Hi, we need a remote-controlled rescue buoy for the catalogue. Lifeguard stations, harbours and swim schools want something one person can throw in and steer to somebody in trouble, instead of swimming out. Expect 1,000 a year. They store it in a shed, use it in salt water, sand, weed and sun, and look after it with hand tools. Keep it under 1.3 m long, 950 mm wide, 240 mm high and 15 kg.

It needs 32 kg of buoyancy to spare, enough to keep two people, 150 kg together, afloat in the water, and it must still float if its skin is holed. A swimmer may hang on any handle, or a rescuer swing it by one: take 300 N up or down. I want 10 km/h empty, half an hour at a mean draw of 1,100 W, and 500 m of radio range. It must be sealed to IP67, and a 12 mm test finger must not reach anything that turns. Thrust has to stop when the radio drops out or someone presses stop on the craft. It must work with our existing 2.4 GHz hand controller, whose receiver runs on 5 V, and our charger for lithium packs of 25.2 V nominal, which gives 10 A at up to 29.4 V through a two-pole SP21 plug. Customers also want to clip on an action camera with the usual buckle, 32 mm wide and 4 mm high.

Aim for a build cost of $900, tooling spread over three years. We have lathes, mills, a sheet laser, a press brake, printers, a welding bay and an assembly room. Our suppliers cover foundry work of all kinds, plastics from vacuum forming and blow moulding to injection and rotational moulding, rubber, extrusions, circuit boards and the usual catalogue parts.

## Design

## What the water and the rescuer ask

Half an hour at 1,100 W is 550 Wh. At 10 km/h (2.8 m/s) the craft still needs thrust left over for drag. The 300 N on a handle is the main structural load. Fingers, sand and a possible hole in the skin rule out much of what an ordinary model boat would use.

## Where the swimmer goes, and how it turns

| Choice | Taken | Alternative | Why it loses |
|---|---|---|---|
| Plan shape | U, 482 mm between the leg ends | narrow board | Two 128 mm drives side by side give a turning arm of only 64 mm: 103 N × 0.064 m = 7 N m. The U gives 103 × 0.305 = 31 N m. |
| Steering | two jets, unequal thrust | one jet with a swivelling nozzle | It needs twice the outlet area, a sealed servo, and an outlet that blows into the gap where the swimmer lies. |
| Propulsor | enclosed waterjet | 100 mm ducted propeller | The propeller needs only about 185 W of jet power for 103 N, against 450 W. But the shafts lie 19 mm under water at rest, so its disc would stand 31 mm out, and it offers swimmers a larger opening to guard. |

The jet therefore costs power, and I accept that for safety. There is no reverse: the craft stops by drag and turns on one jet.

## A hull that floats when holed

The hull and both handles are one polyethylene rotational moulding with a 3 mm wall. Vacuum-formed halves would need a watertight seam all round and separate handles. A blow mould this size is too dear to spread over 1,000 a year, so the cost aim settles it.

The grip is 18 × 22 mm outside. With its ends held over the 176 mm eye, 300 N gives 300 × 176 / 8 = 6,600 N mm. Divided by a section modulus of about 830 mm³, that is 8 MPa, where polyethylene yields near 20.

The core is 850 g of polyurethane at 27 kg/m³, or 31.5 litres. With water everywhere else, it still lifts 31.5 − 13.9 = 17.6 kg more than the craft weighs.

The drives bolt to the leg ends. A screw drawn to 1,000 N would press the plastic with 26 MPa under a bare rivet nut. Aluminium plates inside the wall spread that pull.

## A dry bay for the cells

One 21700 cell holds 3.6 V × 5.0 Ah = 18 Wh. Seven in series charge to 7 × 4.2 = 29.4 V, as the charger gives, and six in parallel make 42 × 18 = 756 Wh. Once worn by the usual 20%, the pack still holds 605 Wh. A block of 49 smaller 18650 cells, at 11.2 Wh each, would hold the 550 Wh only when new, and 440 Wh worn. Full throttle draws 72 A, or 12 A a cell, and the cells are rated at 25 A. That leaves out heat: 72² × 18 mΩ = 93 W would warm the 2.9 kg of cells by about 50 °C in 25 minutes if none escaped, so the control board must ease the throttle as they warm, which isn't in the model yet. Packs in the legs would need two dry compartments, and a block won't pass the 50 mm holes there. The pack goes amidships in a tub.

Twelve M5 screws hold hatch and tub together. The hatch's tongue squeezes a 4 mm O-ring to 3 mm. Feet on the tub stand on the rivet nuts and hold the sponge gasket at 2.4 mm, however hard the screws are tightened.

## From the mouth to the nozzle

Water enters below through 6 mm slots, climbs a ramp, and passes a 59.8 mm impeller, five straight vanes and a 45 mm nozzle. Guard bars leave about 1,330 mm² of outlet. I estimate 11.6 l/s at 7,500 rpm, so the jet leaves at 8.7 m/s and pushes with 11.6 × 8.7 = 101 N; I design for 103 N. At 10 km/h both jets together keep 2 × 11.6 × (8.7 − 2.8) = 137 N.

The impeller sits directly on the motor shaft:

- **Torque:** it needs about 1.0 N m. The motor gives 1.1 N m lasting and 1.7 N m peak.
- **Speed:** 330 rpm/V × 25.2 V = 8,300 rpm unloaded. At 7,500 rpm that leaves 2.5 V for losses, of which the pack takes 72 A × 18 mΩ = 1.3 V, so full speed under load has to be tested. At 21 V it can't pass 6,930 rpm, so thrust falls by at least 14%.
- **Thrust:** it runs through shaft, rotor pin and front bearing into the motor cap. With 67 N of spring preload the bearing sees 170 N, where its static rating is about 1.6 kN. Each of the four cap screws takes 43 N.
- **Whirl:** overhung 152 mm behind the aft bearing, a 90 g impeller on the 9 mm shaft has 37 N/mm behind it and would resonate near 6,100 rpm, inside the running range. A water-lubricated tail bush supports the end to move this above 7,500 rpm. Its 0.15 mm of play leaves that unproven, so a run-up on the bench must show it.

The motor housing stands in flooded water inside the shroud, which cools it; the speed controller bolts to its cap. A closed tube surrounds the shaft as far as the duct's roof, because the pump would otherwise suck air along it whenever the stern rises.

## What each piece is made of

| Pieces | Material | Process | What that asks |
|---|---|---|---|
| Hull | HDPE | rotational moulding | generous radii; openings cut afterwards |
| Hatch, shrouds | ASA | injection moulding | draft; a slide for the intake window |
| Tub, tray, cell holders | PC-ABS V0 | injection moulding | thin ribs, cored bosses |
| Ducts, pump stators, nozzles, joint rings, camera clip | PA6-GF30 | injection moulding | two slides for the duct |
| Impellers | stainless 316 | investment casting, turned bore | blades that don't overlap |
| Motor housings | aluminium A356 | gravity die casting, turned | 1.2° draft |
| Motor caps | aluminium 6061-T6 | turning | bearing seat and spigot in one chucking |
| Shafts | stainless 316 | turning, grinding | one ground diameter |
| Tail bushes | acetal | turning | bore and shank in one chucking |
| Gratings | stainless 316 | laser cutting, rolling | a single curve |
| Backing plates | aluminium 5052-H32 | laser cutting | flat outline |
| Bus plates | copper | laser cutting | flat outline |
| Bumper | EPDM | compression moulding | an open channel |
| Pads, gasket | foam | die cutting | flat outlines |

Cells, motors, controllers, bearings, seals, main switch, fuses, receiver and panel fittings are bought. The control board is our own.

## Leads that stay inside

Plus runs through a 100 A fuse and an electronic main switch. One cable goes down each leg in a conduit, with a loop so that the drive can be drawn out to its plug. The stop button feeds the control board; without that feed the main switch opens and both drives die. Supply, button, receiver and throttle leads have different plugs, so 25 V can't be pushed onto a 5 V input.

## Building it and opening it again

Backing plates and nuts go in first, then conduits and foam. Each drive is built on the bench, plugged in and bolted on; duct, impeller, pump stator, nozzle and shroud follow from astern, and the grating from below. Tub, pack, tray and hatch go in from above, and bumper and reflective tape come last.

Two screws free a weeded grating. Eight more release the shroud, and four the nozzle and pump stator. Twelve open the bay.

## Against the brief

| Target | Verdict |
|---|---|
| 1,300 × 950 × 240 mm | Met: 1,154 × 850 × 209 mm |
| 15 kg | To be weighed: about 13.9 kg by estimate, only 7% under |
| 32 kg to spare | To be tested: hull estimated at 49 litres, less 13.9 kg, leaves 35 kg |
| Floats when holed | Met: 31.5 − 13.9 = 17.6 kg to spare on foam alone |
| 300 N on a handle | To be tested: 8 MPa at the grip |
| 10 km/h | To be tested: 137 N available |
| 30 minutes at 1,100 W | To be tested: 756 Wh new, or 605 Wh once a worn pack has lost the usual 20%, against 550 Wh. That is 10% to spare, so a worn pack and a cold one must still run the half hour |
| 500 m range | To be tested: the receiver hangs under the hatch's crown, the last place to go under. On the tray, nearly 70 mm lower, it could lie below the waterline with two people holding on, as at 32 kg of load no more than 49 − 13.9 − 32 = 3.1 litres of hull stay dry. The range must be tested with that load, and with a camera on the clip above |
| IP67 | To be tested |
| Salt, sand, sun | Not shown: stainless screws in the painted aluminium housings invite corrosion, and sand can wear the tail bushes. Both need a sea trial, the housings an anode if the paint fails, and the hull a UV-stabilised grade |
| 12 mm finger | Met: 6 mm slots at the intake, at most 8.6 mm between the outlet bars |
| Stops on signal loss or button | To be tested: receiver failsafe, main switch |
| Controller, charger | Charger met: 7 × 4.2 = 29.4 V, and 10 A through a 30 A SP21 socket and a 15 A fuse. Controller open: the 5 V supply is there, but the buyer has to name the receiver that pairs with it |
| Camera buckle | Missed so far: the rails stand 32.6 mm apart and leave 4.3 mm under their lips, as rails at 32 mm would pinch the buckle, and the floor between them is flat, so the buckle needs no groove. But it stays in only if the rails end where its prongs snap out, and that length has to be taken from a sample buckle |
| $900 | Not costed. The rotational mould, gearless drives, steering without servos and common left and right parts serve it, but quotes, with tooling spread over 3,000 craft, must settle it before release |

Weak spots: full throttle lasts only 756 / 1,800 h, or 25 minutes, and less if the cells grow too hot. At rest the impeller tips stand 11 mm above the water, so priming needs an early test.

Not yet in the model that follows:

- camera clip's rails at the length that a sample buckle asks: holds up only the clip's own mould
- a temperature sensor on the cells, with a lead and plug to the control board, so that it can ease the throttle: holds up only that board

design.py (build123d, millimetres) builds the pieces and their assembly, and ends with product, the parts list, where each made piece names the folder of its shop programs. Its other words: bodies: what moves as one, the first standing still; joins: how the copies of a body hold; joints: a tree, each at 0 in the pose drawn; cables: drawn only; order: each copy with the way it comes from, and how far; show: about six seconds of the product at work; in_place: wound, tied or threaded where it sits; yearly: how many are made in a year; spec: the ratings, loads, sizes and flows of such a product; drives: what moves each axis; tools: tool points with their payload; balances: it walks, flies, swims or balances; tolerances: datums, sizes and fits that matter, by piece. Part 1 of 3:

FILE: design.py
"""Remote-controlled U-shaped rescue buoy with two waterjets; its hand controller and charger are separate units.

x points forward, y to port and z up; the origin lies on the floor under the centre of the hatch.
The pieces of a jet have a frame of their own: z runs aft along the shaft from the leg's end, and y points up.
"""
import functools
import math
from bisect import bisect

from build123d import *


# ---------------------------------------------------------------- Hull
JET_Y, JET_Z, LEG_R = 305, 70, 64           # the jets' axes, and the radius of the leg ends
LEG_END, LOFT_END = -546, -539              # the legs end in short cylinders with a rounded edge
SHEER = 2.1                                 # degrees by which the parting plane rises toward the bow
HULL_WALL, EDGE_R = 3, 6                    # the wall, and the least radius of an outside edge
BOW_X, BOW_R = 272, 312                     # the outline is three tangent arcs a side: bow, shoulder and leg
BEAM_X, HALF_BEAM = -250, 382
GAP_X, GAP_FULL = -337, 2.3                 # the front of the gap between the legs, and how square it is
WEB_HALF, WEB_EDGE, RIM_EDGE = 21, 22, 12   # half the aft deck's thickness; the widths over which its edge and the rim round off
DOME_R, DOME_Z, DOME_CROWN = 170, 167, 80   # the centre dome passes through this circle round the hatch
DOME_SLOPE, DOME_NOSE = 0.95, 0.43          # its fall abeam, and how much less it falls toward the bow
BELLY_R, BELLY_NOSE, BELLY_RISE = 205, 30, 50   # the belly under the tub
DECK_BLEND, BOTTOM_BLEND = 20, 44           # floats, dome and aft deck run into each other over this difference in height
# Side floats: x, crown's distance from the outline, height over the parting, inner flank's width and fullness, depth
FLOAT_ROWS = [(LOFT_END, 63.5, LEG_R, 64, 0.5, LEG_R), (-450, 64, 68, 80, 0.55, 69), (-350, 69, 74, 112, 0.65, 75),
              (-250, 75, 75, 158, 0.85, 80), (-150, 77, 73, 172, 0.95, 79), (-50, 74, 66, 170, 1, 71),
              (50, 70, 54, 170, 1, 58), (150, 66, 37, 170, 1, 40), (BOW_X, 60, 20, 170, 1, 20)]
STATIONS, DECK_POINTS, BOTTOM_POINTS = 44, 56, 32   # sections a side, and points on each
LIP_OUT, LIP_HALF, LIP_ROOT, LIP_RUN = 24, 8, 1, 654   # the lip under the bumper, and how far it runs from the bow
HANDLE_HALF, HANDLE_EDGE, HANDLE_ROOT = 11, 6.5, 3
WAIST, WAIST_FROM, WAIST_TO = 6, -480, -220    # the side is flattened for the hand behind each handle
HANDLE_OUTLINE = [(-470, 335, 12), (-468, 425, 26), (-340, 425, 1200), (-222, 418, 50), (-200, 335, 12)]   # x, y, corner radius
HANDLE_EYE = [(-440, 352, 4), (-440, 407, 8), (-326, 407, 120), (-272, 396, 8), (-264, 352, 4)]
ROPE_EYE = (-250, 399, 9)                   # x, y and diameter of the moulded hole that the rope is tied through
SEAT_Z, SEAT_R, BAY_R = 157, 163, 132       # the hatch's recess, and the opening in it
LEG_HOLE_D = 50
NUT_D, NUT_HOLE_D, NUT_HEAD_D, NUT_HEAD_T = 7, 7.1, 10, 1                 # closed-end M5 rivet nuts
NUT_THREAD, NUT_L = (2, 13.5), 15           # as set, behind what they grip: the thread from and to, and the closed end
BACKING_T, BACKING_R, BACKING_ARC = 1.9, (36, 57), 48                     # plates inside the leg ends
FOAM_END, FOAM_BAY_R, FOAM_SEAT_R, FOAM_SEAT_Z = -375, 130, 156, 132      # rooms that the foam leaves
FOAM_SHRINK = 1                             # it cures away from the polyethylene
CONDUIT_D, CONDUIT_BORE, CONDUIT_Z, CONDUIT_BEND = 16, 13, 66, 130
CONDUIT_START, CONDUIT_ANGLE = (-58, 110), 145

# ---------------------------------------------------------------- Bumper, rope and tape
BUMPER_RUN, BUMPER_SKIN = 658, 3.5
BUMPER_CHANNEL = (7, 15.5)                  # the rope runs inside, over the lip: its room's width and height
BUMPER_RIBS = [(3, 17.5, 3.5), (14, 14, 3.5), (21, 9, 4), (26.5, 2.5, 3.5), (23.5, -6, 3.5), (18.5, -9.5, 3)]   # out, up, radius
BUMPER_RIVET_RUNS, BUMPER_RIVET_OUT = (55, 165, 280, 395, 510, 630), 11   # from below
ROPE_D, ROPE_HOLE_RUNS, ROPE_HOLE, ROPE_OUT = 6, (190, 595), (20, 8), 5
TAPE_T, CHEVRON_LONG, CHEVRON_SWEEP, CHEVRON_APEX = 0.3, 80, 80, 82       # the apex lies at this angle from outboard
AFT_CHEVRON, FORE_CHEVRON = (-450, 19, 160), (-345, 28, 153)              # x of the apex, and the angles of both ends

# ---------------------------------------------------------------- Hatch and tub; z = 0 where they meet
GASKET_T, GASKET_FIT = 3.5, 2.4             # sponge, free and fitted
TUB_FLANGE_T, TUB_WALL = 3, 2.5
HATCH_Z = SEAT_Z + GASKET_FIT + TUB_FLANGE_T
HATCH_R, HATCH_TOP, HATCH_BALL, HATCH_WALL = 161, 36, 580, 3.2
HATCH_SCREWS, HATCH_SCREW_R, SCREW_WELL_D, SCREW_WELL_FLOOR = 12, 144, 19, 3.5
SOCKET_WELL = (-76, 0, 70, 8)               # x, y, diameter, height of the floor
BUTTON_WELL = (97, 0, 32, 16)
LIGHT_WELLS = [(-22, 78, 38, 24), (-22, -78, 38, 24)]
SOCKET_D, BUTTON_D, LIGHT_D, VENT_D = 21, 19, 16, 12   # panel threads: SP21 socket, 19 mm button, M16 lamps, M12 vent
VENT_AT = (SOCKET_WELL[0] + 25 * math.cos(math.radians(-50)), 25 * math.sin(math.radians(-50)))
WING = [(-3, 28, 2), (-42, 28, 6), (-72, 70, 6), (-96, 72, 9), (-94, 94, 9), (-66, 94, 6), (-46, 66, 6), (-3, 66, 2)]
SCOOP = [(-106, 22, 2), (-78, 52, 1), (-74, 22, 2)]
SHIELD_X, SHIELD_R, CRESCENT_R, PATTERN_DEEP = 10, 76, 56, 1
CLIP_L, CLIP_W, CLIP_R, CLIP_T, CLIP_SCREWS = 64, 42, 14, 3.5, (44, 20)
RAIL_L, RAIL_GAP, RAIL_T, RAIL_H, RAIL_LIP, BUCKLE_H = 32, 32.6, 3, 6.5, 3, 4.3   # action-camera buckle: 32 wide, 4 high, and its play
SEAL_R, SEAL_CORD, GROOVE_W, GROOVE_DEEP, TONGUE_W, TONGUE_H = 125, 4, 5, 5, 2.6, 2
TUB_R, TUB_SHELF, TUB_DRAFT = 120, -64, 1.5
POCKET_L, POCKET_W, POCKET_R = 184, 147, 14
GLAND_Y, GLAND_D = 96, 16

# ---------------------------------------------------------------- Battery and tray
CELLS, PARALLEL, CELL_PITCH, CELL_D, CELL_L = 7, 6, 23.3, 21.2, 70   # 21700 cells: seven rows in series, each of six in parallel
HOLDER_H, HOLDER_PAD, HOLDER_PAD_T, HOLDER_RIM = 9, 14, 1.5, 1.5
BUS_T, BUS_STRIP, BUS_TAB = 0.3, 8, (11.6, 30)
PAD_T, PAD_FIT, SIDE_PAD = 4.5, 3, (12, 40, 64)
HOLDER_L, HOLDER_W = CELLS * CELL_PITCH + 2 * HOLDER_RIM, PARALLEL * CELL_PITCH + 2 * HOLDER_RIM
TUB_FLOOR = TUB_SHELF - 2 * (PAD_FIT + HOLDER_PAD_T) - CELL_L
CELL_Z, TRAY_Z = HATCH_Z + TUB_FLOOR + PAD_FIT + HOLDER_PAD_T, HATCH_Z + TUB_SHELF
TRAY_R, TRAY_T, TRAY_RIM, TRAY_BOSS_H, TRAY_BOSS_D, PILOT_D = 115, 2.5, 8, 10.5, 6, 2.4
BEAM_XS, BEAM_T, BEAM_H, BEAM_TOP = (-18, 44), 2.2, 26, 100   # two ribs span the pack from screw to screw
TRAY_SCREW_Y, CUP_D, CUP_H = 84, 12.5, 12
TRAY_SCREWS = [(x, side * TRAY_SCREW_Y) for x in BEAM_XS for side in (1, -1)]
LEAD_HOLE_X, LEAD_TOP_X, LEAD_HOLE_D, GLAND_HOLE_D, EAR_T = 87, 75.5, 16, 27, 2.5   # the pack's leads lean inward above the tray
BOARD_AT, BOARD_L, BOARD_W, BOARD_T, BOARD_HOLES = (13, 0), 56, 84, 1.6, (48, 76)
BMS = ((-42, 0), (42, 96, 12))              # place on the tray, and size; each unit has an ear at both ends
FUSE = ((60, 42), (22, 52, 18))
CHARGING_FUSE = ((86, 34), (14, 26, 14))
MAIN_SWITCH = ((64, -42), (34, 46, 20))
RECEIVER, RECEIVER_UP = ((0, 0), (20, 32, 10)), 25   # hangs from two bosses under the hatch's crown, which end at this height
EAR_OUT = 5
# The control board's plugs, from its centre
BOARD_PLUGS = {"supply": (21, 22), "button": (21, 9), "main switch": (21, -22), "port light": (-21, 24), "starboard light": (-21, -24),
               "receiver": (21, -7), "port drive": (0, 36), "starboard drive": (0, -36)}

# ---------------------------------------------------------------- Jet
RING_T, RING_BORE, LEG_SEAL_CORD = 5, 87, 6
SHROUD_END, SHROUD_MID_R, SHROUD_END_R, SHROUD_CORNER, SHROUD_WALL = 280, 60, 51.5, 7, 2.5
SHROUD_PADS, SHROUD_PAD = 8, (17, 22, 0.8)  # their number; width, length and height
WINDOW_W, WINDOW_FROM, WINDOW_TO = 72, 82, 222
FLANGE_R, FLANGE_T, FLANGE_WEB, FLANGE_RIM = 61.1, 12, 5, 8.5
FLANGE_SCREWS, FLANGE_SCREW_R, FLANGE_HOLE_D = 6, 47, 5.5
CAN_R, CAN_END, CAST_DRAFT = 29.5, 75, 1.2
POSTS, POST_D, RIB_T, POST_END = (80, 44), 8.5, 3, 81
NOSE_D, NOSE_END = 32, 85.5
STATOR_D, STATOR_BORE, STACK_FROM, STACK_TO, WINDING_H = 52, 32, 24, 60, 7
MOTOR_ROOM_D, MOTOR_ROOM_END = 49, 70
SHAFT_D, BEARING_D, BEARING_W, INNER_RING_D, BEARING_RELIEF_D = 9, 24, 7, 13.8, 18   # ball bearings 609
FRONT_BEARING_Z, AFT_BEARING_Z = 7.5, 69.5
WAVE_D, WAVE_BORE, WAVE_T, WAVES, WAVE_FIT = 23.6, 18.8, 0.25, 3, 1.6   # the spring behind the aft bearing
LIP_SEAL_D, LIP_SEAL_Z, LIP_SEAL_W = 20, 80, 5
CAP_D, CAP_T, CAP_SCREW_R, CAP_GROOVE = 72, 3.5, 31, (48.8, 8.5, 2.7)    # groove for an O-ring 48 x 2: diameter, z, width
ESC, ESC_Y, ESC_SCREW_X, ESC_EAR_T = (28, 30, 58), -3, 19, 3
PHASE_Y, PHASE_PITCH, PHASE_D = 18.5, 7.5, 3.5
PIN_D, PIN_L, ROTOR_PIN_Z = 3, 14, 19
DUCT_WALL, PLATE_T, MOUTH_R, HOOD_R = 3, 4, 52, 30
SHAFT_TUBE_R, SHAFT_TUBE_END, TUBE_DRAIN_D = 19, 175, 3.8   # the tube round the shaft keeps air out of the pump
TUBE_LEG_GAP, TUBE_FLOOR_L, GRATING_BOSS = 32.5, 60, (6.8, 15, 20)   # the room between its legs, and the front screw's boss in it
RAMP_FROM, RAMP_TO, RAMP_DROP, LIP_Z, DUCT_END = 97, 204, 82, 207, 244
TUNNEL_R, REGISTER_R, REGISTER_H, REGISTER_PLAY = 30.4, 32.5, 2.5, 0.3
LUG_R, LUG_D, LUG_FLOOR = 37.5, 9.5, 3
GRATING_T, GRATING_W, GRATING_SLOT, GRATING_BAR, GRATING_SCREWS_Z = 1.52, 72, 6, 2.5, (90, 215)
GRATING_ROWS, GRATING_ROW_PITCH, GRATING_TIE = 4, 29, 3
IMPELLER_Z, IMPELLER_R, HUB_R, HUB_L, HUB_SEAT, HUB_WEB, NUT_ROOM_D = 212, 29.9, 10, 27.5, 18.5, 3, 15.5
BLADES, BLADE_WRAP, BLADE_FROM, BLADE_RISE, BLADE_CAMBER, BLADE_T = 3, 104, 4.5, 11, 2.5, (1.5, 2.8)   # 1.0 N m, 11.6 l/s and 103 N at 7500 rpm
VANES, STATOR_L, VANE_T, BUSH_D, TAIL_L = 5, 22, (1.4, 2.2), 12, 26
E_CLIP_GROOVE_D, E_CLIP_D, E_CLIP_T, E_CLIP_PLAY, E_CLIP_COLLAR = 10, 20, 1.2, 0.2, 2.3   # DIN 6799 size 10
JOURNAL_D, JOURNAL_PLAY, JOURNAL_L, THREAD_L = 4.5, 0.15, 16, 14
GUARD_BARS, GUARD_PITCH, GUARD_T = 4, 9, (1.2, 1.6)   # keep fingers out of the outlet
NOZZLE_R, NOZZLE_L, NOZZLE_LIP, NOZZLE_WALL, NOZZLE_EAR_T = 22.5, 40, 8, 2.5, 4
FLANGE_Z, PIN_Z, SEAT_END = RING_T, IMPELLER_Z + 2, IMPELLER_Z + HUB_SEAT
SHAFT_FROM, SHAFT_TO = FRONT_BEARING_Z - 0.5, SEAT_END - HUB_WEB + THREAD_L + JOURNAL_L
CAP_END, NOZZLE_Z = FRONT_BEARING_Z + BEARING_W, DUCT_END + STATOR_L
RIM_SCREW_Z = FLANGE_Z + 7.5                # flush screws in the pads hold the shroud

M3_HOLE_D, COUNTERSINK_D = 3.4, 6.72        # for ISO 10642 M3
M4_INSERT_HOLE = (5, 9)                     # diameter and depth for a heat-set insert

UP, DOWN = (Align.CENTER, Align.CENTER, Align.MIN), (Align.CENTER, Align.CENTER, Align.MAX)


# ================================================================ Helpers
def sin(degrees):
    return math.sin(math.radians(degrees))


def cos(degrees):
    return math.cos(math.radians(degrees))


def tan(degrees):
    return math.tan(math.radians(degrees))


def polar(radius, degrees):
    return radius * cos(degrees), radius * sin(degrees)


def ring_of(radius, count, start=0):
    return [polar(radius, start + 360 * k / count) for k in range(count)]


def corners(length, width):
    return [(a * length / 2, b * width / 2) for a, b in ((1, 1), (-1, 1), (-1, -1), (1, -1))]


def half_section(*points):
    """The sketch of a round piece from points (radius, z), to revolve about Z."""
    with BuildSketch(Plane.XZ) as section:
        Polygon(*points, align=None)
    return section.sketch


def rounded_outline(points):
    """A closed wire through corners (x, y, radius)."""
    with BuildLine() as outline:
        FilletPolyline([p[:2] for p in points], radius=[p[2] for p in points], close=True)
    return outline.wire()


def drafted(diameter, height, draft=1, align=UP, mode=Mode.ADD):
    """A round boss or hole that narrows away from its foot, upward (UP) or downward (DOWN)."""
    radii = (diameter / 2, diameter / 2 - height * tan(draft))
    return Cone(*(radii if align == UP else radii[::-1]), height, align=align, mode=mode)


# ================================================================ Hull
BOW_CENTRE = BOW_X - BOW_R
SHOULDER_R = ((BOW_CENTRE - BEAM_X) ** 2 + HALF_BEAM ** 2 - BOW_R ** 2) / (2 * (HALF_BEAM - BOW_R))
BOW_ANGLE = math.degrees(math.atan2(SHOULDER_R - HALF_BEAM, BOW_CENTRE - BEAM_X))
TUCK = HALF_BEAM - JET_Y - LEG_R
LEG_ARC_R = ((BEAM_X - LOFT_END) ** 2 + TUCK ** 2) / (2 * TUCK)
LEG_ANGLE = 90 + math.degrees(math.asin((BEAM_X - LOFT_END) / LEG_ARC_R))
ARCS = [(BOW_CENTRE, 0, BOW_R, 0, BOW_ANGLE), (BEAM_X, HALF_BEAM - SHOULDER_R, SHOULDER_R, BOW_ANGLE, 90),
        (BEAM_X, HALF_BEAM - LEG_ARC_R, LEG_ARC_R, 90, LEG_ANGLE)]   # centre, radius, from and to which angle


def parting(x):
    return JET_Z + (x - LOFT_END) * tan(SHEER)


PARTING = Plane((0, 0, parting(0)), x_dir=(cos(SHEER), 0, sin(SHEER)), z_dir=(-sin(SHEER), 0, cos(SHEER)))
PORT, STARBOARD = JETS = [Plane((LEG_END, side * JET_Y, JET_Z), x_dir=(0, -1, 0), z_dir=(-1, 0, 0)).location for side in (1, -1)]


def faired(rows, x):
    """The row at x, on smooth curves through the given rows."""
    k = min(max(bisect([r[0] for r in rows], x) - 1, 0), len(rows) - 2)
    before, a, b, after = rows[max(k - 1, 0)], rows[k], rows[k + 1], rows[min(k + 2, len(rows) - 1)]
    step = b[0] - a[0]
    t = (x - a[0]) / step
    slopes = [((b[i] - before[i]) / (b[0] - before[0]), (after[i] - a[i]) / (after[0] - a[0])) for i in range(len(a))]
    return [a[i] + (b[i] - a[i]) * t * t * (3 - 2 * t) + step * t * (1 - t) * ((1 - t) * slopes[i][0] - t * slopes[i][1])
            for i in range(1, len(a))]


def on_outline(run, out=0):
    """x, y and the normal's angle, so far along the outline from the bow (negative to starboard) and so far outside it."""
    left, side = abs(run), math.copysign(1, run)
    for cx, cy, radius, start, end in ARCS:
        angle = start + math.degrees(left / radius)
        if angle <= end + 1e-6:
            break
        left -= radius * math.radians(end - start)
    return cx + (radius + out) * cos(angle), side * (cy + (radius + out) * sin(angle)), side * angle


def on_rim(run, out, up):
    """A place on the bow's rim in the parting plane's frame, its x pointing outboard."""
    x, y, angle = on_outline(run, out)
    return Location((x, y, up), (0, 0, angle))


def round_off(inside, width):
    return math.sqrt(1 - (1 - min(max(inside, 0) / width, 1)) ** 2)


def waist(x):
    return WAIST * sin(180 * (x - WAIST_FROM) / (WAIST_TO - WAIST_FROM)) ** 2 if WAIST_FROM < x < WAIST_TO else 0


def blended(a, b, band):
    """The higher of two surfaces, with a fillet between them."""
    return max(a, b) + max(band - abs(a - b), 0) ** 3 / (6 * band ** 2) if band else max(a, b)


def hull_z(x, y, up=1):
    """The height of the deck (up = 1) or the bottom (up = -1): side floats, aft deck and centre dome, blended."""
    y = abs(y)
    cx, cy, radius, *_ = ARCS[2 if x < BEAM_X else 0 if math.degrees(math.atan2(y, x - BOW_CENTRE)) < BOW_ANGLE else 1]
    inboard = max(radius - math.hypot(x - cx, y - cy), 0)
    gap_x, gap_y = GAP_X - LOFT_END, JET_Y - LEG_R
    from_gap = max(((max(x - LOFT_END, 0) / gap_x) ** GAP_FULL + (y / gap_y) ** GAP_FULL) ** (1 / GAP_FULL) - 1, 0) * gap_y
    crown, high, flank, full, deep = faired(FLOAT_ROWS, x)
    past = inboard - crown
    across = max(past / flank, past / (past + from_gap)) if past > 0 else 0
    side_float = (high if up > 0 else deep) * round_off(inboard, crown) * max(1 - across ** 2, 0) ** full
    reach = math.hypot(x, y, DOME_CROWN)
    ahead = x / reach
    if up > 0:
        dome = DOME_Z - (DOME_SLOPE - DOME_NOSE * ahead * (1 + ahead) / 2) * (reach - math.hypot(DOME_R, DOME_CROWN)) - parting(x)
    else:
        dome = parting(x) - BELLY_RISE * (math.hypot(x, y) / (BELLY_R + BELLY_NOSE * ahead)) ** 3.5
    band, edges = DECK_BLEND if up > 0 else BOTTOM_BLEND, round_off(inboard, RIM_EDGE) * round_off(from_gap, WEB_EDGE)
    middle = blended(WEB_HALF, dome, band) * edges
    flattened = round_off(inboard - waist(x), waist(x) + 0.01)
    return parting(x) + up * blended(side_float, middle, band * edges * round_off(inboard, crown)) * flattened


@functools.cache
def hull_lines():
    """The lines plan: rings of points in upright sections that fan out from the gap between the legs."""
    girth = sum(radius * math.radians(end - start) for _, _, radius, start, end in ARCS)
    rings = []
    for i in range(-STATIONS, STATIONS + 1):
        share = i / STATIONS
        x, y, _ = on_outline(girth * sin(60 * share) / sin(60))
        outer = (x, y - math.copysign(waist(x), share))
        turn = 90 * abs(share) * (0.8 + 0.2 * share ** 2)
        size = (max(cos(turn), 0) ** GAP_FULL + sin(turn) ** GAP_FULL) ** (-1 / GAP_FULL)
        inner = (LOFT_END + (GAP_X - LOFT_END) * size * cos(turn), math.copysign((JET_Y - LEG_R) * size * sin(turn), share))
        ring = []
        for up, count in ((1, DECK_POINTS), (-1, BOTTOM_POINTS)):
            for k in range(count):
                t = (1 - up * cos(180 * k / count)) / 2
                x, y = (a + (b - a) * t for a, b in zip(inner, outer))
                ring.append(Vector(x, y, hull_z(x, y, up) if k else parting(x)))
        rings.append(ring)
    return rings


@functools.cache
def hull_skin(inset):
    """The hull's body, lofted from one leg end round the bow to the other, so far inside the outer surface."""
    rings, sections = hull_lines(), []
    for i, ring in enumerate(rings):
        before, after, points = rings[max(i - 1, 0)], rings[min(i + 1, len(rings) - 1)], []
        for k, point in enumerate(ring):
            around = ring[(k + 1) % len(ring)] - ring[k - 1] if k % DECK_POINTS else Vector(0, 0, -1 if k else 1)
            point = point - around.cross(after[k] - before[k]).normalized() * inset
            points.append(Vector(LOFT_END, point.Y, point.Z) if i in (0, len(rings) - 1) else point)
        halves = (points[:DECK_POINTS + 1], points[DECK_POINTS:] + points[:1])
        sections.append(Wire([Edge.make_spline(p, [(0, 0, p[1].Z - p[0].Z), (0, 0, p[-1].Z - p[-2].Z)],
                                               parameters=list(range(len(p))), scale=False) for p in halves]))
    return Solid.make_loft(sections)


def rim_path(run):
    """The bow's outline from starboard round to port, so far to each side, and the plane of a section at its start."""
    bow = BOW_R * math.radians(BOW_ANGLE)
    spans = ((-run, -bow), (-bow, bow), (bow, run))
    path = Wire([Edge.make_three_point_arc(*(on_outline(r)[:2] for r in (a, (a + b) / 2, b))) for a, b in spans])
    x, y, angle = on_outline(-run)
    return path, Plane((x, y, 0), x_dir=(*polar(1, angle), 0), z_dir=(*polar(1, angle - 90), 0))


def hull_lip(inset):
    path, start = rim_path(LIP_RUN - inset)
    with BuildPart() as lip:
        with BuildSketch(start):
            SlotOverall(2 * (LIP_OUT - inset), 2 * (LIP_HALF - inset))
        sweep(path=path)
        fillet([edge for end in lip.faces().sort_by(Axis.X)[:2] for edge in end.edges()], EDGE_R - inset)
    return PARTING * lip.part


def hull_handle(inset):
    outline, eye = rounded_outline(HANDLE_OUTLINE), rounded_outline(HANDLE_EYE)
    loop = Face(outline.offset_2d(-inset)) - Face(eye.offset_2d(inset)) if inset else Face(outline) - Face(eye)
    with BuildPart() as handle:
        extrude(loop, HANDLE_HALF - inset, both=True)
        fillet(handle.edges().filter_by(Plane.XY), HANDLE_EDGE - inset)
        with Locations(ROPE_EYE[:2]):
            for way in (UP, DOWN):
                drafted(ROPE_EYE[2] + 2 * inset, HANDLE_HALF, -5, way, Mode.SUBTRACT)
    return PARTING * handle.part


@functools.cache
def hull_body(inset):
    """What the mould encloses (inset = 0), or the room inside the wall."""
    skin, lip, handle = hull_skin(inset), hull_lip(inset), hull_handle(inset)
    with BuildPart() as body:
        add(skin)
        extrude(body.faces().filter_by(Plane.YZ), LOFT_END - LEG_END - inset, dir=(-1, 0, 0))
        fillet(body.edges().group_by(Axis.X)[0], EDGE_R - inset)
        for limbs, root in (([handle, handle.mirror(Plane.XZ)], HANDLE_ROOT), (lip, LIP_ROOT)):
            add(limbs)
            fillet(body.edges(Select.NEW), root + inset)
        with BuildSketch(Plane.XZ) as recess:
            Polygon((0, SEAT_Z - inset), (SEAT_R + inset, SEAT_Z - inset), (SEAT_R + inset + 7, SEAT_Z + 140), (0, SEAT_Z + 140), align=None)
            fillet(recess.vertices().group_by(Axis.Y)[0].sort_by(Axis.X)[-1], 2 + inset)
        revolve(axis=Axis.Z, mode=Mode.SUBTRACT)
        fillet(body.edges(Select.NEW).filter_by(GeomType.BSPLINE), EDGE_R - inset)
    return body.part


HATCH_HOLES = ring_of(HATCH_SCREW_R, HATCH_SCREWS)
FLANGE_HOLES = ring_of(FLANGE_SCREW_R, FLANGE_SCREWS)
BUMPER_RIVETS = [on_rim(side * run, BUMPER_RIVET_OUT, -LIP_HALF) * Rot(180, 0, 0) for side in (1, -1) for run in BUMPER_RIVET_RUNS]
RIVET_D, RIVET_HOLE_D = 4.8, 4.9


def make_hull():
    """One rotational moulding with both handles; the openings and holes are cut afterwards."""
    outside, room = hull_body(0), hull_body(HULL_WALL)
    with BuildPart() as hull:
        add(outside)
        add(room, mode=Mode.SUBTRACT)
        with Locations((0, 0, SEAT_Z)):
            Cylinder(BAY_R, 4 * HULL_WALL, mode=Mode.SUBTRACT)
            with Locations(*HATCH_HOLES):
                Cylinder(NUT_HOLE_D / 2, 4 * HULL_WALL, mode=Mode.SUBTRACT)
        with Locations(*JETS):
            Cylinder(LEG_HOLE_D / 2, 4 * HULL_WALL, mode=Mode.SUBTRACT)
            with Locations(*FLANGE_HOLES):
                Cylinder(NUT_HOLE_D / 2, 4 * HULL_WALL, mode=Mode.SUBTRACT)
        with Locations(*[PARTING.location * place for place in BUMPER_RIVETS]):
            Cylinder(RIVET_HOLE_D / 2, 4 * HULL_WALL, mode=Mode.SUBTRACT)
    return hull.part


def rivet_nut(grip):
    """Closed-end and knurled, as set from outside: head and bulge grip the wall. z = 0 is the hull's face."""
    body, head, back = NUT_D / 2, NUT_HEAD_D / 2, -grip - 0.2
    start, floor, end = -grip - NUT_THREAD[0], -grip - NUT_THREAD[1] - 0.5, -grip - NUT_L
    with BuildPart() as nut:
        revolve(half_section((2.8, NUT_HEAD_T), (head, NUT_HEAD_T), (head, 0), (body, 0), (body, back), (head, back), (head, back - 1.3), (body, start),
                             (body, end), (0, end), (0, floor), (2.5, floor), (2.5, start), (2.8, start)), axis=Axis.Z)
    return nut.part


def make_hatch_nut():
    return rivet_nut(HULL_WALL)


def make_leg_nut():
    return rivet_nut(HULL_WALL + BACKING_T)


def backing_outline():
    """A sector about the jet's axis, small enough to go in through the leg's hole."""
    inner, outer = BACKING_R
    with BuildSketch() as sector:
        with BuildLine():
            arcs = [CenterArc((0, 0), radius, -BACKING_ARC / 2, BACKING_ARC) for radius in (inner, outer)]
            Line(arcs[0] @ 0, arcs[1] @ 0)
            Line(arcs[0] @ 1, arcs[1] @ 1)
        make_face()
        fillet(sector.vertices(), 3)
        with Locations(FLANGE_HOLES[0]):
            Circle(NUT_HOLE_D / 2, mode=Mode.SUBTRACT)
    return sector.sketch


def make_backing_plate():
    """Carries a screw's pull out to the leg's rim."""
    outline = backing_outline()
    with BuildPart() as plate:
        extrude(outline, BACKING_T, dir=(0, 0, 1))
    return plate.part


def conduit_path():
    """From the bay down the port leg, at z = 0."""
    turn = 180 - CONDUIT_ANGLE
    straight = (JET_Y - CONDUIT_START[1] - CONDUIT_BEND * (1 - cos(turn))) / sin(turn)
    with BuildLine() as path:
        first = PolarLine(CONDUIT_START, straight, CONDUIT_ANGLE)
        bend = JernArc(first @ 1, first % 1, CONDUIT_BEND, turn)
        Line(bend @ 1, (FOAM_END - 5, JET_Y))
    return path.wire()


def conduit_body(bore):
    path = conduit_path()
    with BuildPart() as tube:
        with BuildSketch(Plane(path @ 0, z_dir=path % 0)):
            Circle(CONDUIT_D / 2)
            if bore:
                Circle(bore / 2, mode=Mode.SUBTRACT)
        sweep(path=path)
    return tube.part


def make_conduit():
    return conduit_body(CONDUIT_BORE)


CONDUITS = [Location((0, 0, CONDUIT_Z), (turn, 0, 0)) for turn in (0, 180)]


def make_foam_core():
    """Poured into the hull round plugs for the bay and the leg ends."""
    room, way, floor = hull_skin(HULL_WALL + FOAM_SHRINK), conduit_body(0), HATCH_Z + TUB_FLOOR - TUB_WALL
    with BuildPart() as foam:
        add(room)
        with Locations((FOAM_END, 0, 0)):
            Box(200, 900, 400, align=(Align.MAX, Align.CENTER, Align.CENTER), mode=Mode.SUBTRACT)
        revolve(half_section((0, floor - 2), (10, floor - 2), (12, floor), (FOAM_BAY_R - 16, floor), (FOAM_BAY_R, floor + 25), (FOAM_BAY_R + 4, FOAM_SEAT_Z),
                             (FOAM_SEAT_R, FOAM_SEAT_Z), (FOAM_SEAT_R, SEAT_Z - 8), (DOME_R + 40, SEAT_Z - 8), (DOME_R + 40, 320), (0, 320)),
                axis=Axis.Z, mode=Mode.SUBTRACT)
        with Locations(*CONDUITS):
            add(way, mode=Mode.SUBTRACT)
    return foam.part


def bumper_channel():
    """The section of the room for lip and rope; x points outboard."""
    nose, (wide, high) = LIP_OUT - LIP_HALF, BUMPER_CHANNEL
    with BuildSketch() as channel:
        with BuildLine():
            shoulder = (nose + LIP_HALF * cos(60), LIP_HALF * sin(60))
            Polyline((nose, -LIP_HALF), (-10, -LIP_HALF), (-10, high), (wide, high), shoulder)
            ThreePointArc(shoulder, (LIP_OUT, 0), (nose, -LIP_HALF))
        make_face()
    return channel.sketch


def make_bumper():
    """A ribbed rubber channel over the lip, in the parting plane's frame."""
    (path, start), channel = rim_path(BUMPER_RUN), bumper_channel()
    with BuildPart() as bumper:
        with BuildSketch(start):
            add(channel)
            offset(amount=BUMPER_SKIN)
            with Locations((0.5, 0)):
                Rectangle(40, 80, align=(Align.MAX, Align.CENTER), mode=Mode.SUBTRACT)
            for out, up, radius in BUMPER_RIBS:
                with Locations((out, up)):
                    Circle(radius)
            add(channel, mode=Mode.SUBTRACT)
        sweep(path=path)
        with BuildSketch(Plane.XY.offset(LIP_HALF + 1)):
            with Locations(*[on_rim(side * run, ROPE_OUT + 2, 0) for side in (1, -1) for run in ROPE_HOLE_RUNS]):
                SlotOverall(*ROPE_HOLE, rotation=90)
        extrude(amount=20, mode=Mode.SUBTRACT)
        with Locations(*BUMPER_RIVETS):
            Cylinder(RIVET_HOLE_D / 2, 10, align=UP, mode=Mode.SUBTRACT)
    return bumper.part


def on_leg(x, angle):
    """The point of the port leg's deck at x, at an angle about the jet's axis from outboard."""
    near, far = 30, 130
    for _ in range(24):
        y, z = polar((near + far) / 2, angle)
        near, far = ((near + far) / 2, far) if parting(x) + z < hull_z(x, JET_Y + y) else (near, (near + far) / 2)
    return Vector(x, JET_Y + y, parting(x) + z)


def chevron(apex_x, outer_end, inner_end, side):
    """A piece of retro-reflective tape as it lies on a leg."""
    with BuildPart() as tape:
        for end in (outer_end, inner_end):
            sections = []
            for k in range(11):
                angle, aft = CHEVRON_APEX + (end - CHEVRON_APEX) * k / 10, apex_x - CHEVRON_SWEEP * k / 10
                under = [on_leg(aft + CHEVRON_LONG * i / 4, angle) for i in range(5)]
                over = [p + Vector(0, *polar(TAPE_T, angle)) for p in under]
                sections.append(Wire([Edge.make_spline(under), Edge.make_line(under[-1], over[-1]),
                                      Edge.make_spline(over[::-1]), Edge.make_line(over[0], under[0])]))
            add(Solid.make_loft(sections))
        if side < 0:
            mirror(about=Plane.XZ, mode=Mode.REPLACE)
    return tape.part


def make_port_aft_chevron():
    return chevron(*AFT_CHEVRON, 1)


def make_port_fore_chevron():
    return chevron(*FORE_CHEVRON, 1)


def make_starboard_aft_chevron():
    return chevron(*AFT_CHEVRON, -1)


def make_starboard_fore_chevron():
    return chevron(*FORE_CHEVRON, -1)


# ================================================================ Hatch
WELLS = [SOCKET_WELL, BUTTON_WELL, *LIGHT_WELLS]
PANEL_HOLES = [(*w[:2], d, w[3]) for w, d in zip(WELLS, (SOCKET_D, BUTTON_D, LIGHT_D, LIGHT_D))] + [(*VENT_AT, VENT_D, SOCKET_WELL[3])]
CLIP_Z = HATCH_TOP + 0.5


def hatch_dome(down, radius, foot=0):
    """The room under the hatch's dome, so far below its face, out to a drafted rim."""
    ball, rim = HATCH_BALL - down, radius - 0.5
    edge = (rim, HATCH_TOP - HATCH_BALL + math.sqrt(ball ** 2 - rim ** 2))
    with BuildPart() as dome:
        with BuildSketch(Plane.XZ) as section:
            with BuildLine():
                Polyline((0, HATCH_TOP - down), (0, foot), (radius, foot), edge)
                RadiusArc(edge, (0, HATCH_TOP - down), -ball)
            make_face()
            fillet(section.vertices().sort_by_distance((*edge, 0))[0], 2.5 if down == 0 else 0.8)
        revolve(axis=Axis.Z)
    return dome.part


def hatch_room():
    """The hatch's hollow underside, round its wells, bosses and ribs."""
    dome = hatch_dome(HATCH_WALL, HATCH_R - 3, -TONGUE_H - 1)
    with BuildPart() as room:
        add(dome)
        for x, y, diameter, floor in WELLS:
            with Locations((x, y, HATCH_TOP)):
                drafted(diameter + 2 * HATCH_WALL, HATCH_TOP - floor + HATCH_WALL, align=DOWN, mode=Mode.SUBTRACT)
        with Locations(*[(x, y, HATCH_TOP) for x, y in HATCH_HOLES]):
            drafted(SCREW_WELL_D + 6, HATCH_TOP + 5, align=DOWN, mode=Mode.SUBTRACT)
        with Locations(*[(x, y, HATCH_TOP) for x, y in corners(*CLIP_SCREWS)]):
            drafted(8, 9, align=DOWN, mode=Mode.SUBTRACT)
        with Locations(*[(x, y, HATCH_TOP) for x, y in ears_of(RECEIVER)]):
            drafted(TRAY_BOSS_D + 0.6, HATCH_TOP - RECEIVER_UP, align=DOWN, mode=Mode.SUBTRACT)
        with BuildSketch(Plane.XY.offset(HATCH_TOP)):
            with Locations(*[Location(polar(80, angle), angle) for angle in (40, 140, 220, 320)]):
                Rectangle(90, 2.2)
        extrude(amount=-25, taper=0.6, mode=Mode.SUBTRACT)
    return room.part


def hatch_pattern(deep, *faces):
    """The shallow recesses in the dome."""
    below = hatch_dome(deep, HATCH_R - 5)
    with BuildPart() as pattern:
        for face in faces:
            extrude(Pos(0, 0, 10) * face, HATCH_TOP, dir=(0, 0, 1))
        add(below, mode=Mode.SUBTRACT)
    return pattern.part


def make_hatch():
    with BuildSketch() as wings:
        add([Face(rounded_outline(WING)), Face(rounded_outline(SCOOP))])
        mirror(about=Plane.XZ)
    with BuildSketch() as shield:
        Circle(SHIELD_R)
        split(bisect_by=Plane.YZ.offset(SHIELD_X))
        fillet(shield.vertices(), 6)
    with BuildSketch() as band:
        add(shield.sketch)
        Circle(CRESCENT_R, mode=Mode.SUBTRACT)
    dome, room = hatch_dome(0, HATCH_R), hatch_room()
    recesses = [hatch_pattern(PATTERN_DEEP, wings.sketch), hatch_pattern(PATTERN_DEEP / 2, shield.sketch), hatch_pattern(1.2 * PATTERN_DEEP, band.sketch)]
    with BuildPart() as hatch:
        add(dome)
        for recess in recesses:
            add(recess, mode=Mode.SUBTRACT)
        with BuildSketch(Plane.XY.offset(CLIP_Z)):
            RectangleRounded(CLIP_L, CLIP_W, CLIP_R)
        extrude(amount=-3)
        add(room, mode=Mode.SUBTRACT)
        root = HATCH_TOP - SEAL_R ** 2 / (2 * HATCH_BALL) - HATCH_WALL / 2
        revolve(half_section((SEAL_R - TONGUE_W / 2, -TONGUE_H), (SEAL_R + TONGUE_W / 2, -TONGUE_H),
                             (SEAL_R + TONGUE_W / 2 + 0.25, root), (SEAL_R - TONGUE_W / 2 - 0.25, root)), axis=Axis.Z)
        for x, y, diameter, floor in WELLS + [(x, y, SCREW_WELL_D, SCREW_WELL_FLOOR) for x, y in HATCH_HOLES]:
            with Locations((x, y, HATCH_TOP + 1)):
                drafted(diameter + 0.4, HATCH_TOP + 1 - floor, align=DOWN, mode=Mode.SUBTRACT)
        for x, y, diameter, floor in PANEL_HOLES + [(x, y, 5.4, SCREW_WELL_FLOOR) for x, y in HATCH_HOLES]:
            with Locations((x, y, floor)):
                drafted(diameter + 0.4, SCREW_WELL_FLOOR, align=DOWN, mode=Mode.SUBTRACT)
        with Locations(*[(x, y, CLIP_Z) for x, y in corners(*CLIP_SCREWS)]):
            Cylinder(2, 6.5, align=DOWN, mode=Mode.SUBTRACT)
        with Locations(*[(x, y, RECEIVER_UP) for x, y in ears_of(RECEIVER)]):
            drafted(PILOT_D, 8, 0.5, mode=Mode.SUBTRACT)
    return hatch.part


def clip_windows():
    """The rooms under the lips, down through the base; they let the mould form the lips."""
    with BuildPart() as windows:
        with BuildSketch():
            with GridLocations(1, RAIL_GAP - RAIL_LIP, 1, 2):
                Rectangle(RAIL_L - 4.5, RAIL_LIP + 1.1)
        extrude(amount=CLIP_T + BUCKLE_H, taper=3.2)
    return windows.part


def make_camera_clip():
    """Takes an action-camera buckle."""
    windows = clip_windows()
    with BuildPart() as clip:
        with BuildSketch():
            RectangleRounded(CLIP_L, CLIP_W, CLIP_R)
        extrude(amount=CLIP_T, taper=2)
        with BuildSketch(Plane.XY.offset(CLIP_T)):
            with GridLocations(1, RAIL_GAP + RAIL_T, 1, 2):
                Rectangle(RAIL_L, RAIL_T)
        extrude(amount=RAIL_H, taper=1)
        with BuildSketch(Plane.XY.offset(CLIP_T + BUCKLE_H)):
            with GridLocations(1, RAIL_GAP - RAIL_LIP + 1, 1, 2):
                Rectangle(RAIL_L - 6, RAIL_LIP + 1)
        extrude(amount=RAIL_H - BUCKLE_H)
        add(windows, mode=Mode.SUBTRACT)
        drafted(12, 0.8, 20, mode=Mode.SUBTRACT)        # clears the scar of the hatch's sprue
        with Locations(*[(x, y, CLIP_T) for x, y in corners(*CLIP_SCREWS)]):
            CounterSinkHole(M3_HOLE_D / 2, COUNTERSINK_D / 2, counter_sink_angle=90)
    return clip.part


# ================================================================ Tub, battery and tray
def tub_pocket(grow):
    """The battery's pocket, grown by a wall; its sizes hold at the shelf."""
    with BuildPart() as pocket:
        with BuildSketch(Plane.XY.offset(TUB_SHELF - grow / 2)):
            RectangleRounded(POCKET_L + 2 * grow, POCKET_W + 2 * grow, POCKET_R + grow)
        extrude(amount=TUB_FLOOR - TUB_SHELF - grow / 2, taper=1)
        fillet(pocket.edges().group_by(Axis.Z)[0], 1.5 + grow)
    return pocket.part


TUB_FOOT_H = GASKET_FIT - NUT_HEAD_T


def make_tub():
    """The watertight compartment. Its flange stands with twelve feet on the rivet nuts, which sets the gasket's squeeze."""
    shelf_r, bead = TUB_R + TUB_SHELF * tan(TUB_DRAFT), -GROOVE_DEEP - TUB_WALL
    inner, outer = SEAL_R - GROOVE_W / 2, SEAL_R + GROOVE_W / 2
    outside, inside = tub_pocket(TUB_WALL), tub_pocket(0)
    with BuildPart() as tub:
        with BuildSketch(Plane.XZ) as section:
            Polygon((0, TUB_SHELF), (shelf_r, TUB_SHELF), (TUB_R, -0.5), (inner - 0.1, -0.5), (inner, -GROOVE_DEEP), (outer, -GROOVE_DEEP),
                    (outer + 0.1, 0), (HATCH_R - 1, 0), (HATCH_R - 1.1, -TUB_FLANGE_T), (outer + TUB_WALL + 0.2, -TUB_FLANGE_T), (outer + TUB_WALL, bead),
                    (inner - 0.2, bead), (shelf_r + TUB_WALL, TUB_SHELF - TUB_WALL), (0, TUB_SHELF - TUB_WALL), align=None)
            fillet(section.vertices().sort_by_distance((shelf_r, TUB_SHELF, 0))[0], 1.5)
            fillet(section.vertices().sort_by_distance((shelf_r + TUB_WALL, TUB_SHELF - TUB_WALL, 0))[0], 1.5 + TUB_WALL)
        revolve(axis=Axis.Z)
        add(outside)
        add(inside, mode=Mode.SUBTRACT)
        with BuildSketch(Plane.XY.offset(TUB_SHELF - 1)):
            with Locations(*[(x, math.copysign(POCKET_W / 2 + 4, y)) for x, y in TRAY_SCREWS]):
                Rectangle(2.2, 6)
        extrude(amount=-11, taper=1)
        with Locations(*[(x, y, TUB_SHELF) for x, y in TRAY_SCREWS]):
            drafted(10, 13, align=DOWN)
            Hole(M4_INSERT_HOLE[0] / 2, M4_INSERT_HOLE[1])
            drafted(4.6, 10.5, 0.5, align=DOWN, mode=Mode.SUBTRACT)
        with Locations((0, GLAND_Y, TUB_SHELF), (0, -GLAND_Y, TUB_SHELF)):
            drafted(GLAND_D + 0.4, TUB_WALL, align=DOWN, mode=Mode.SUBTRACT)
        with Locations(*[(x, y, -TUB_FLANGE_T) for x, y in HATCH_HOLES]):
            drafted(NUT_HEAD_D, TUB_FOOT_H, align=DOWN)
        with Locations(*HATCH_HOLES):
            drafted(5.8, TUB_FLANGE_T + TUB_FOOT_H, align=DOWN, mode=Mode.SUBTRACT)
    return tub.part


GASKET_HOLE_D = NUT_HEAD_D - 0.5            # tight round the nuts' heads
GASKET_R = (HATCH_SCREW_R + 10, HATCH_SCREW_R - 10)


def make_tub_gasket():
    outside, bore = GASKET_R
    with BuildPart() as gasket:
        with BuildSketch():
            Circle(outside)
            Circle(bore, mode=Mode.SUBTRACT)
            with Locations(*HATCH_HOLES):
                Circle(GASKET_HOLE_D / 2, mode=Mode.SUBTRACT)
        extrude(amount=GASKET_T)
    return gasket.part


ROW_X, CELL_Y = [[(k - (count - 1) / 2) * CELL_PITCH for k in range(count)] for count in (CELLS, PARALLEL)]


def make_cell():
    """Flat top; the plus pole is ringed by the insulated shoulder."""
    with BuildPart() as cell:
        Cylinder(CELL_D / 2, CELL_L, align=UP)
        chamfer(cell.edges().filter_by(GeomType.CIRCLE), 0.4)
        with BuildSketch(Plane.XY.offset(CELL_L)):
            Circle(5.8)
            Circle(4, mode=Mode.SUBTRACT)
        extrude(amount=-1.2, mode=Mode.SUBTRACT)
    return cell.part


def make_cell_holder():
    """A grid for the cells' ends, which stop on square pads; the bus plates lie between the pads. z = 0 is the cells' end."""
    with BuildPart() as holder:
        with BuildSketch():
            RectangleRounded(HOLDER_L, HOLDER_W, CELL_PITCH / 2 + HOLDER_RIM)
        extrude(amount=HOLDER_H, taper=0.6)
        with Locations((0, 0, HOLDER_H)):
            with GridLocations(CELL_PITCH, CELL_PITCH, CELLS, PARALLEL):
                drafted(CELL_D + 0.4, HOLDER_H, 0.6, align=DOWN, mode=Mode.SUBTRACT)
            with GridLocations(CELL_PITCH, CELL_PITCH, CELLS - 1, PARALLEL - 1):
                drafted(8, HOLDER_H, align=DOWN, mode=Mode.SUBTRACT)
            with GridLocations(HOLDER_L - 7.4, CELL_PITCH, 2, PARALLEL - 1):
                drafted(4.2, HOLDER_H, align=DOWN, mode=Mode.SUBTRACT)
            with GridLocations(CELL_PITCH, HOLDER_W - 7.4, CELLS - 1, 2):
                drafted(4.2, HOLDER_H, align=DOWN, mode=Mode.SUBTRACT)
        with BuildSketch():
            with GridLocations(CELL_PITCH, CELL_PITCH, CELLS - 1, PARALLEL - 1):
                Rectangle(HOLDER_PAD, HOLDER_PAD)
        extrude(amount=-HOLDER_PAD_T)
    return holder.part


def bus_outline():
    """A ladder that joins two rows of cells."""
    with BuildSketch() as ladder:
        RectangleRounded(CELL_PITCH + BUS_STRIP, (PARALLEL - 1) * CELL_PITCH + BUS_STRIP, 1)
        with GridLocations(1, CELL_PITCH, 1, PARALLEL - 1):
            RectangleRounded(CELL_PITCH - BUS_STRIP, CELL_PITCH - BUS_STRIP, 1, mode=Mode.SUBTRACT)
    return ladder.sketch


def end_bus_outline():
    """A strip along the last row, with the tab that takes the pack's lead."""
    with BuildSketch() as strip:
        with Locations((3, 0)):
            RectangleRounded(BUS_STRIP + 6, (PARALLEL - 1) * CELL_PITCH + BUS_STRIP, 1)
        with Locations((BUS_STRIP + BUS_TAB[0] / 2, 0)):
            RectangleRounded(*BUS_TAB, 1)
    return strip.sketch


def make_bus_plate():
    outline = bus_outline()
    with BuildPart() as plate:
        extrude(outline, BUS_T)
    return plate.part


def make_end_bus_plate():
    outline = end_bus_outline()
    with BuildPart() as plate:
        extrude(outline, BUS_T)
    return plate.part


def foam_pad(length, width, thickness, radius):
    with BuildPart() as pad:
        with BuildSketch():
            RectangleRounded(length, width, radius)
        extrude(amount=thickness)
    return pad.part


PAD_L, PAD_W, PAD_R, SIDE_PAD_R = HOLDER_L - 5, HOLDER_W - 5, 12, 3


def make_shock_pad():
    return foam_pad(PAD_L, PAD_W, PAD_T, PAD_R)


def make_side_pad():
    return foam_pad(SIDE_PAD[2], SIDE_PAD[1], SIDE_PAD[0], SIDE_PAD_R)


def ears_of(unit):
    (x, y), (_, width, _) = unit
    return [(x, y + side * (width / 2 + EAR_OUT)) for side in (1, -1)]


UNIT_EARS = [ear for unit in (BMS, FUSE, CHARGING_FUSE, MAIN_SWITCH) for ear in ears_of(unit)]
BOARD_POSTS = [(BOARD_AT[0] + x, BOARD_AT[1] + y) for x, y in corners(*BOARD_HOLES)]


def make_tray():
    """Clamps the pack onto its pads and carries the electrics."""
    with BuildPart() as beams:
        with BuildSketch(Plane.XY.offset(TRAY_T)):
            with Locations(*[(x, 0) for x in BEAM_XS]):
                Rectangle(BEAM_T, 2 * TRAY_SCREW_Y)
        extrude(amount=BEAM_H, taper=0.55)
        with BuildSketch(Plane.YZ):
            foot, shoulder = TRAY_SCREW_Y - CUP_D / 2, TRAY_T + CUP_H - 1
            Polygon((0, 0), (TRAY_SCREW_Y, 0), (TRAY_SCREW_Y, shoulder), (foot, shoulder), (BEAM_TOP / 2, TRAY_T + BEAM_H), (0, TRAY_T + BEAM_H), align=None)
            mirror(about=Plane.YZ)
        extrude(amount=TRAY_R, both=True, mode=Mode.INTERSECT)
    with BuildPart() as tray:
        revolve(half_section((0, 0), (TRAY_R, 0), (TRAY_R - 0.2, TRAY_RIM), (TRAY_R - 2, TRAY_RIM), (TRAY_R - 2.2, TRAY_T), (0, TRAY_T)), axis=Axis.Z)
        with BuildSketch(Plane.XY.offset(TRAY_T)):
            with GridLocations(1, 2 * 62, 1, 2):
                Rectangle(2 * 95.5, 1.6)
        extrude(amount=TRAY_RIM - TRAY_T - 0.5, taper=1)
        add(beams.part)
        with Locations(*[(x, y, TRAY_T) for x, y in TRAY_SCREWS]):
            drafted(CUP_D, CUP_H)
        with Locations(*[(x, y, TRAY_T + CUP_H) for x, y in TRAY_SCREWS]):
            drafted(CUP_D - 3.8, CUP_H, align=DOWN, mode=Mode.SUBTRACT)
        with Locations(*[(x, y, TRAY_T) for x, y in UNIT_EARS + BOARD_POSTS]):
            drafted(TRAY_BOSS_D + 0.3, TRAY_BOSS_H - TRAY_T)
        with Locations(*[(x, y, TRAY_BOSS_H) for x, y in UNIT_EARS + BOARD_POSTS]):
            drafted(PILOT_D, TRAY_BOSS_H - 1.8, 0.5, align=DOWN, mode=Mode.SUBTRACT)
        with GridLocations(1, 2 * GLAND_Y, 1, 2):
            Cylinder(GLAND_HOLE_D / 2, TRAY_T, align=UP, mode=Mode.SUBTRACT)
        with GridLocations(2 * LEAD_HOLE_X, 1, 2, 1):
            Cylinder(LEAD_HOLE_D / 2, TRAY_T, align=UP, mode=Mode.SUBTRACT)
        with Locations(*TRAY_SCREWS):
            Cylinder(2.25, TRAY_T, align=UP, mode=Mode.SUBTRACT)
    return tray.part

def make_control_board():
    with BuildPart() as board:
        with BuildSketch():
            Rectangle(BOARD_L, BOARD_W)
            with Locations(*corners(*BOARD_HOLES)):
                Circle(1.6, mode=Mode.SUBTRACT)
        extrude(amount=BOARD_T)
    return board.part


STUD_H = 6


def tray_unit(unit, studs=()):
    """A bought unit with two screw ears and its terminal studs."""
    length, width, height = unit[1]
    with BuildPart() as case:
        with BuildSketch():
            RectangleRounded(length, width, 2)
        extrude(amount=height)
        with BuildSketch():
            SlotCenterToCenter(width + 2 * EAR_OUT, 9, rotation=90)
            with GridLocations(1, width + 2 * EAR_OUT, 1, 2):
                Circle(1.6, mode=Mode.SUBTRACT)
        extrude(amount=EAR_T)
        for x, y in studs:
            with Locations((x, y, height)):
                Cylinder(4, STUD_H, align=UP)
    return case.part


BMS_STUDS, SWITCH_STUDS = [(12, 0), (8, 30), (8, -30), (-12, -40)], [(-4, 14), (0, -14)]
FUSE_STUDS, CHARGING_FUSE_STUDS = [(0, 15), (0, -15)], [(0, 8), (0, -8)]


def make_battery_management_board():
    return tray_unit(BMS, BMS_STUDS)


def make_fuse():
    return tray_unit(FUSE, FUSE_STUDS)


def make_charging_fuse():
    return tray_unit(CHARGING_FUSE, CHARGING_FUSE_STUDS)


def make_main_switch():
    return tray_unit(MAIN_SWITCH, SWITCH_STUDS)


def make_receiver():
    return tray_unit(RECEIVER)


# ================================================================ Fittings; z = 0 is the panel's face
LIGHT_BODY, BUTTON_BODY, SOCKET_BODY, VENT_BODY, PANEL_NUT_H = 16, 26, 20, 10, 5
SOCKET_NOSE = (22, 3, 12)                   # the cap's thread: diameter, from and to


def make_light():
    with BuildPart() as light:
        Cylinder(LIGHT_D / 2, LIGHT_BODY, align=DOWN)
        with BuildSketch(Plane.XZ):
            with BuildLine():
                Polyline((0, 12), (0, 0), (12.5, 0), (12.5, 3), (11, 3))
                RadiusArc((11, 3), (0, 12), -11.3)
            make_face()
        revolve(axis=Axis.Z)
    return light.part


def make_power_button():
    with BuildPart() as button:
        Cylinder(BUTTON_D / 2, BUTTON_BODY, align=DOWN)
        revolve(half_section((0, 0), (11, 0), (11, 1.5), (9, 2.5), (7.5, 2.5), (7.5, 6), (0, 6)), axis=Axis.Z)
        fillet(button.edges().group_by(Axis.Z)[-1], 2)
    return button.part


def make_charging_socket():
    diameter, start, end = SOCKET_NOSE
    with BuildPart() as socket:
        revolve(half_section((0, -SOCKET_BODY), (SOCKET_D / 2, -SOCKET_BODY), (SOCKET_D / 2, 0), (14, 0), (14, start), (diameter / 2, start),
                             (diameter / 2, end), (8, end), (8, 1), (0, 1)), axis=Axis.Z)
        with Locations((3.5, 0, 1), (-3.5, 0, 1)):
            Cylinder(1.5, 8, align=UP)
    return socket.part


def make_charging_cap():
    diameter, start, end = SOCKET_NOSE
    with BuildPart() as cap:
        revolve(half_section((diameter / 2, start), (16, start), (16, end + 4), (15, end + 5), (6, end + 5), (6, end + 3), (2.5, end + 3),
                             (2.5, end + 7), (0, end + 7), (0, end), (diameter / 2, end)), axis=Axis.Z)
        with PolarLocations(17, 12):
            Cylinder(2, end + 3, align=UP, mode=Mode.SUBTRACT)
    return cap.part


def make_vent():
    with BuildPart() as vent:
        Cylinder(VENT_D / 2, VENT_BODY, align=DOWN)
        with BuildSketch():
            RegularPolygon(8, 6, major_radius=False)
        extrude(amount=3)
        Cylinder(7.5, 5.5, align=UP)
    return vent.part


def panel_nut(diameter, across_flats):
    with BuildPart() as nut:
        with BuildSketch():
            RegularPolygon(across_flats / 2, 6, major_radius=False)
            Circle(diameter / 2, mode=Mode.SUBTRACT)
        extrude(amount=-PANEL_NUT_H)
    return nut.part


def make_m16_locknut():
    return panel_nut(LIGHT_D, 21)


def make_button_nut():
    return panel_nut(BUTTON_D, 22)


def make_socket_nut():
    return panel_nut(SOCKET_D, 26)


def make_vent_nut():
    return panel_nut(VENT_D, 15)


def make_gland():
    with BuildPart() as gland:
        revolve(half_section((5, -8), (GLAND_D / 2, -8), (GLAND_D / 2, 0), (7.6, 0), (7.6, 5.5), (10.6, 5.5), (10.6, 19), (10, 20), (7.6, 25), (5, 25)), axis=Axis.Z)
        with BuildSketch():
            RegularPolygon(9.5, 6, major_radius=False)
            Circle(5, mode=Mode.SUBTRACT)
        extrude(amount=3.5)
    return gland.part


# ================================================================ Jet
POST_HOLES = corners(*POSTS)
CAP_HOLES = [(x * CAP_SCREW_R / math.hypot(x, y), y * CAP_SCREW_R / math.hypot(x, y)) for x, y in POST_HOLES]
ESC_HOLES = [(ESC_SCREW_X, 0), (-ESC_SCREW_X, 0)]
PHASE_HOLES = [(k * PHASE_PITCH, PHASE_Y) for k in (-1, 0, 1)]
LUGS = ring_of(LUG_R, 4, 45)
RIM_ANGLES = [360 * k / SHROUD_PADS for k in range(SHROUD_PADS)]
BEARING_FLOOR = AFT_BEARING_Z + BEARING_W + WAVE_FIT
FRONT_SEAT_R, AFT_SEAT_R = (BEARING_D - 0.012) / 2, (BEARING_D + 0.01) / 2   # M7 holds the front bearing; the aft one floats in H7
# The housing's bore (radius, z) from the front to the wall behind the bearing, and the seal's seat from aft
HOUSING_BORE = [(STATOR_D / 2 + 0.7, FLANGE_Z), (STATOR_D / 2, FLANGE_Z + 1.8), (STATOR_D / 2, STACK_TO), (MOTOR_ROOM_D / 2, STACK_TO),
                (MOTOR_ROOM_D / 2, MOTOR_ROOM_END), (AFT_SEAT_R + 0.5, MOTOR_ROOM_END), (AFT_SEAT_R, MOTOR_ROOM_END + 0.5),
                (AFT_SEAT_R, BEARING_FLOOR), (BEARING_RELIEF_D / 2 - 0.5, BEARING_FLOOR)]
SEAL_SEAT = [(LIP_SEAL_D / 2 + 0.5, NOSE_END), (LIP_SEAL_D / 2, NOSE_END - 0.5), (LIP_SEAL_D / 2, LIP_SEAL_Z), (BEARING_RELIEF_D / 2 - 0.5, LIP_SEAL_Z)]
POST_TAP, CAP_TAP, RIM_TAP = (10, 12.5), (6, 8), (5.5, 6.5)   # depth of the thread and of the drill


def radial(angle, radius, z):
    """A place on a jet's round, its z pointing outward."""
    return Plane((*polar(radius, angle), z), x_dir=(0, 0, 1), z_dir=(*polar(1, angle), 0)).location


def tapped(diameter, pitch, depths):
    """A blind tapped hole down from z = 0, with its drill's point."""
    core, (thread, drill) = (diameter - pitch) / 2, depths
    with BuildPart() as hole:
        revolve(half_section((0, 0), (diameter / 2, 0), (diameter / 2, -thread), (core, -thread), (core, -drill), (0, -drill - core * tan(31))), axis=Axis.Z)
    return hole.part


def make_joint_ring():
    """The drive's flange clamps it onto the leg's end; it sets the squeeze of the O-ring inside it, and its notches sit round the nuts' heads."""
    lean = RING_T * tan(1)
    with BuildPart() as ring:
        revolve(half_section((RING_BORE / 2, 0), (LEG_R, 0), (LEG_R - lean, RING_T), (RING_BORE / 2 + lean, RING_T)), axis=Axis.Z)
        with Locations(*[(x, y, RING_T) for x, y in FLANGE_HOLES]):
            drafted(NUT_HEAD_D + 0.8, RING_T, align=DOWN, mode=Mode.SUBTRACT)
    return ring.part
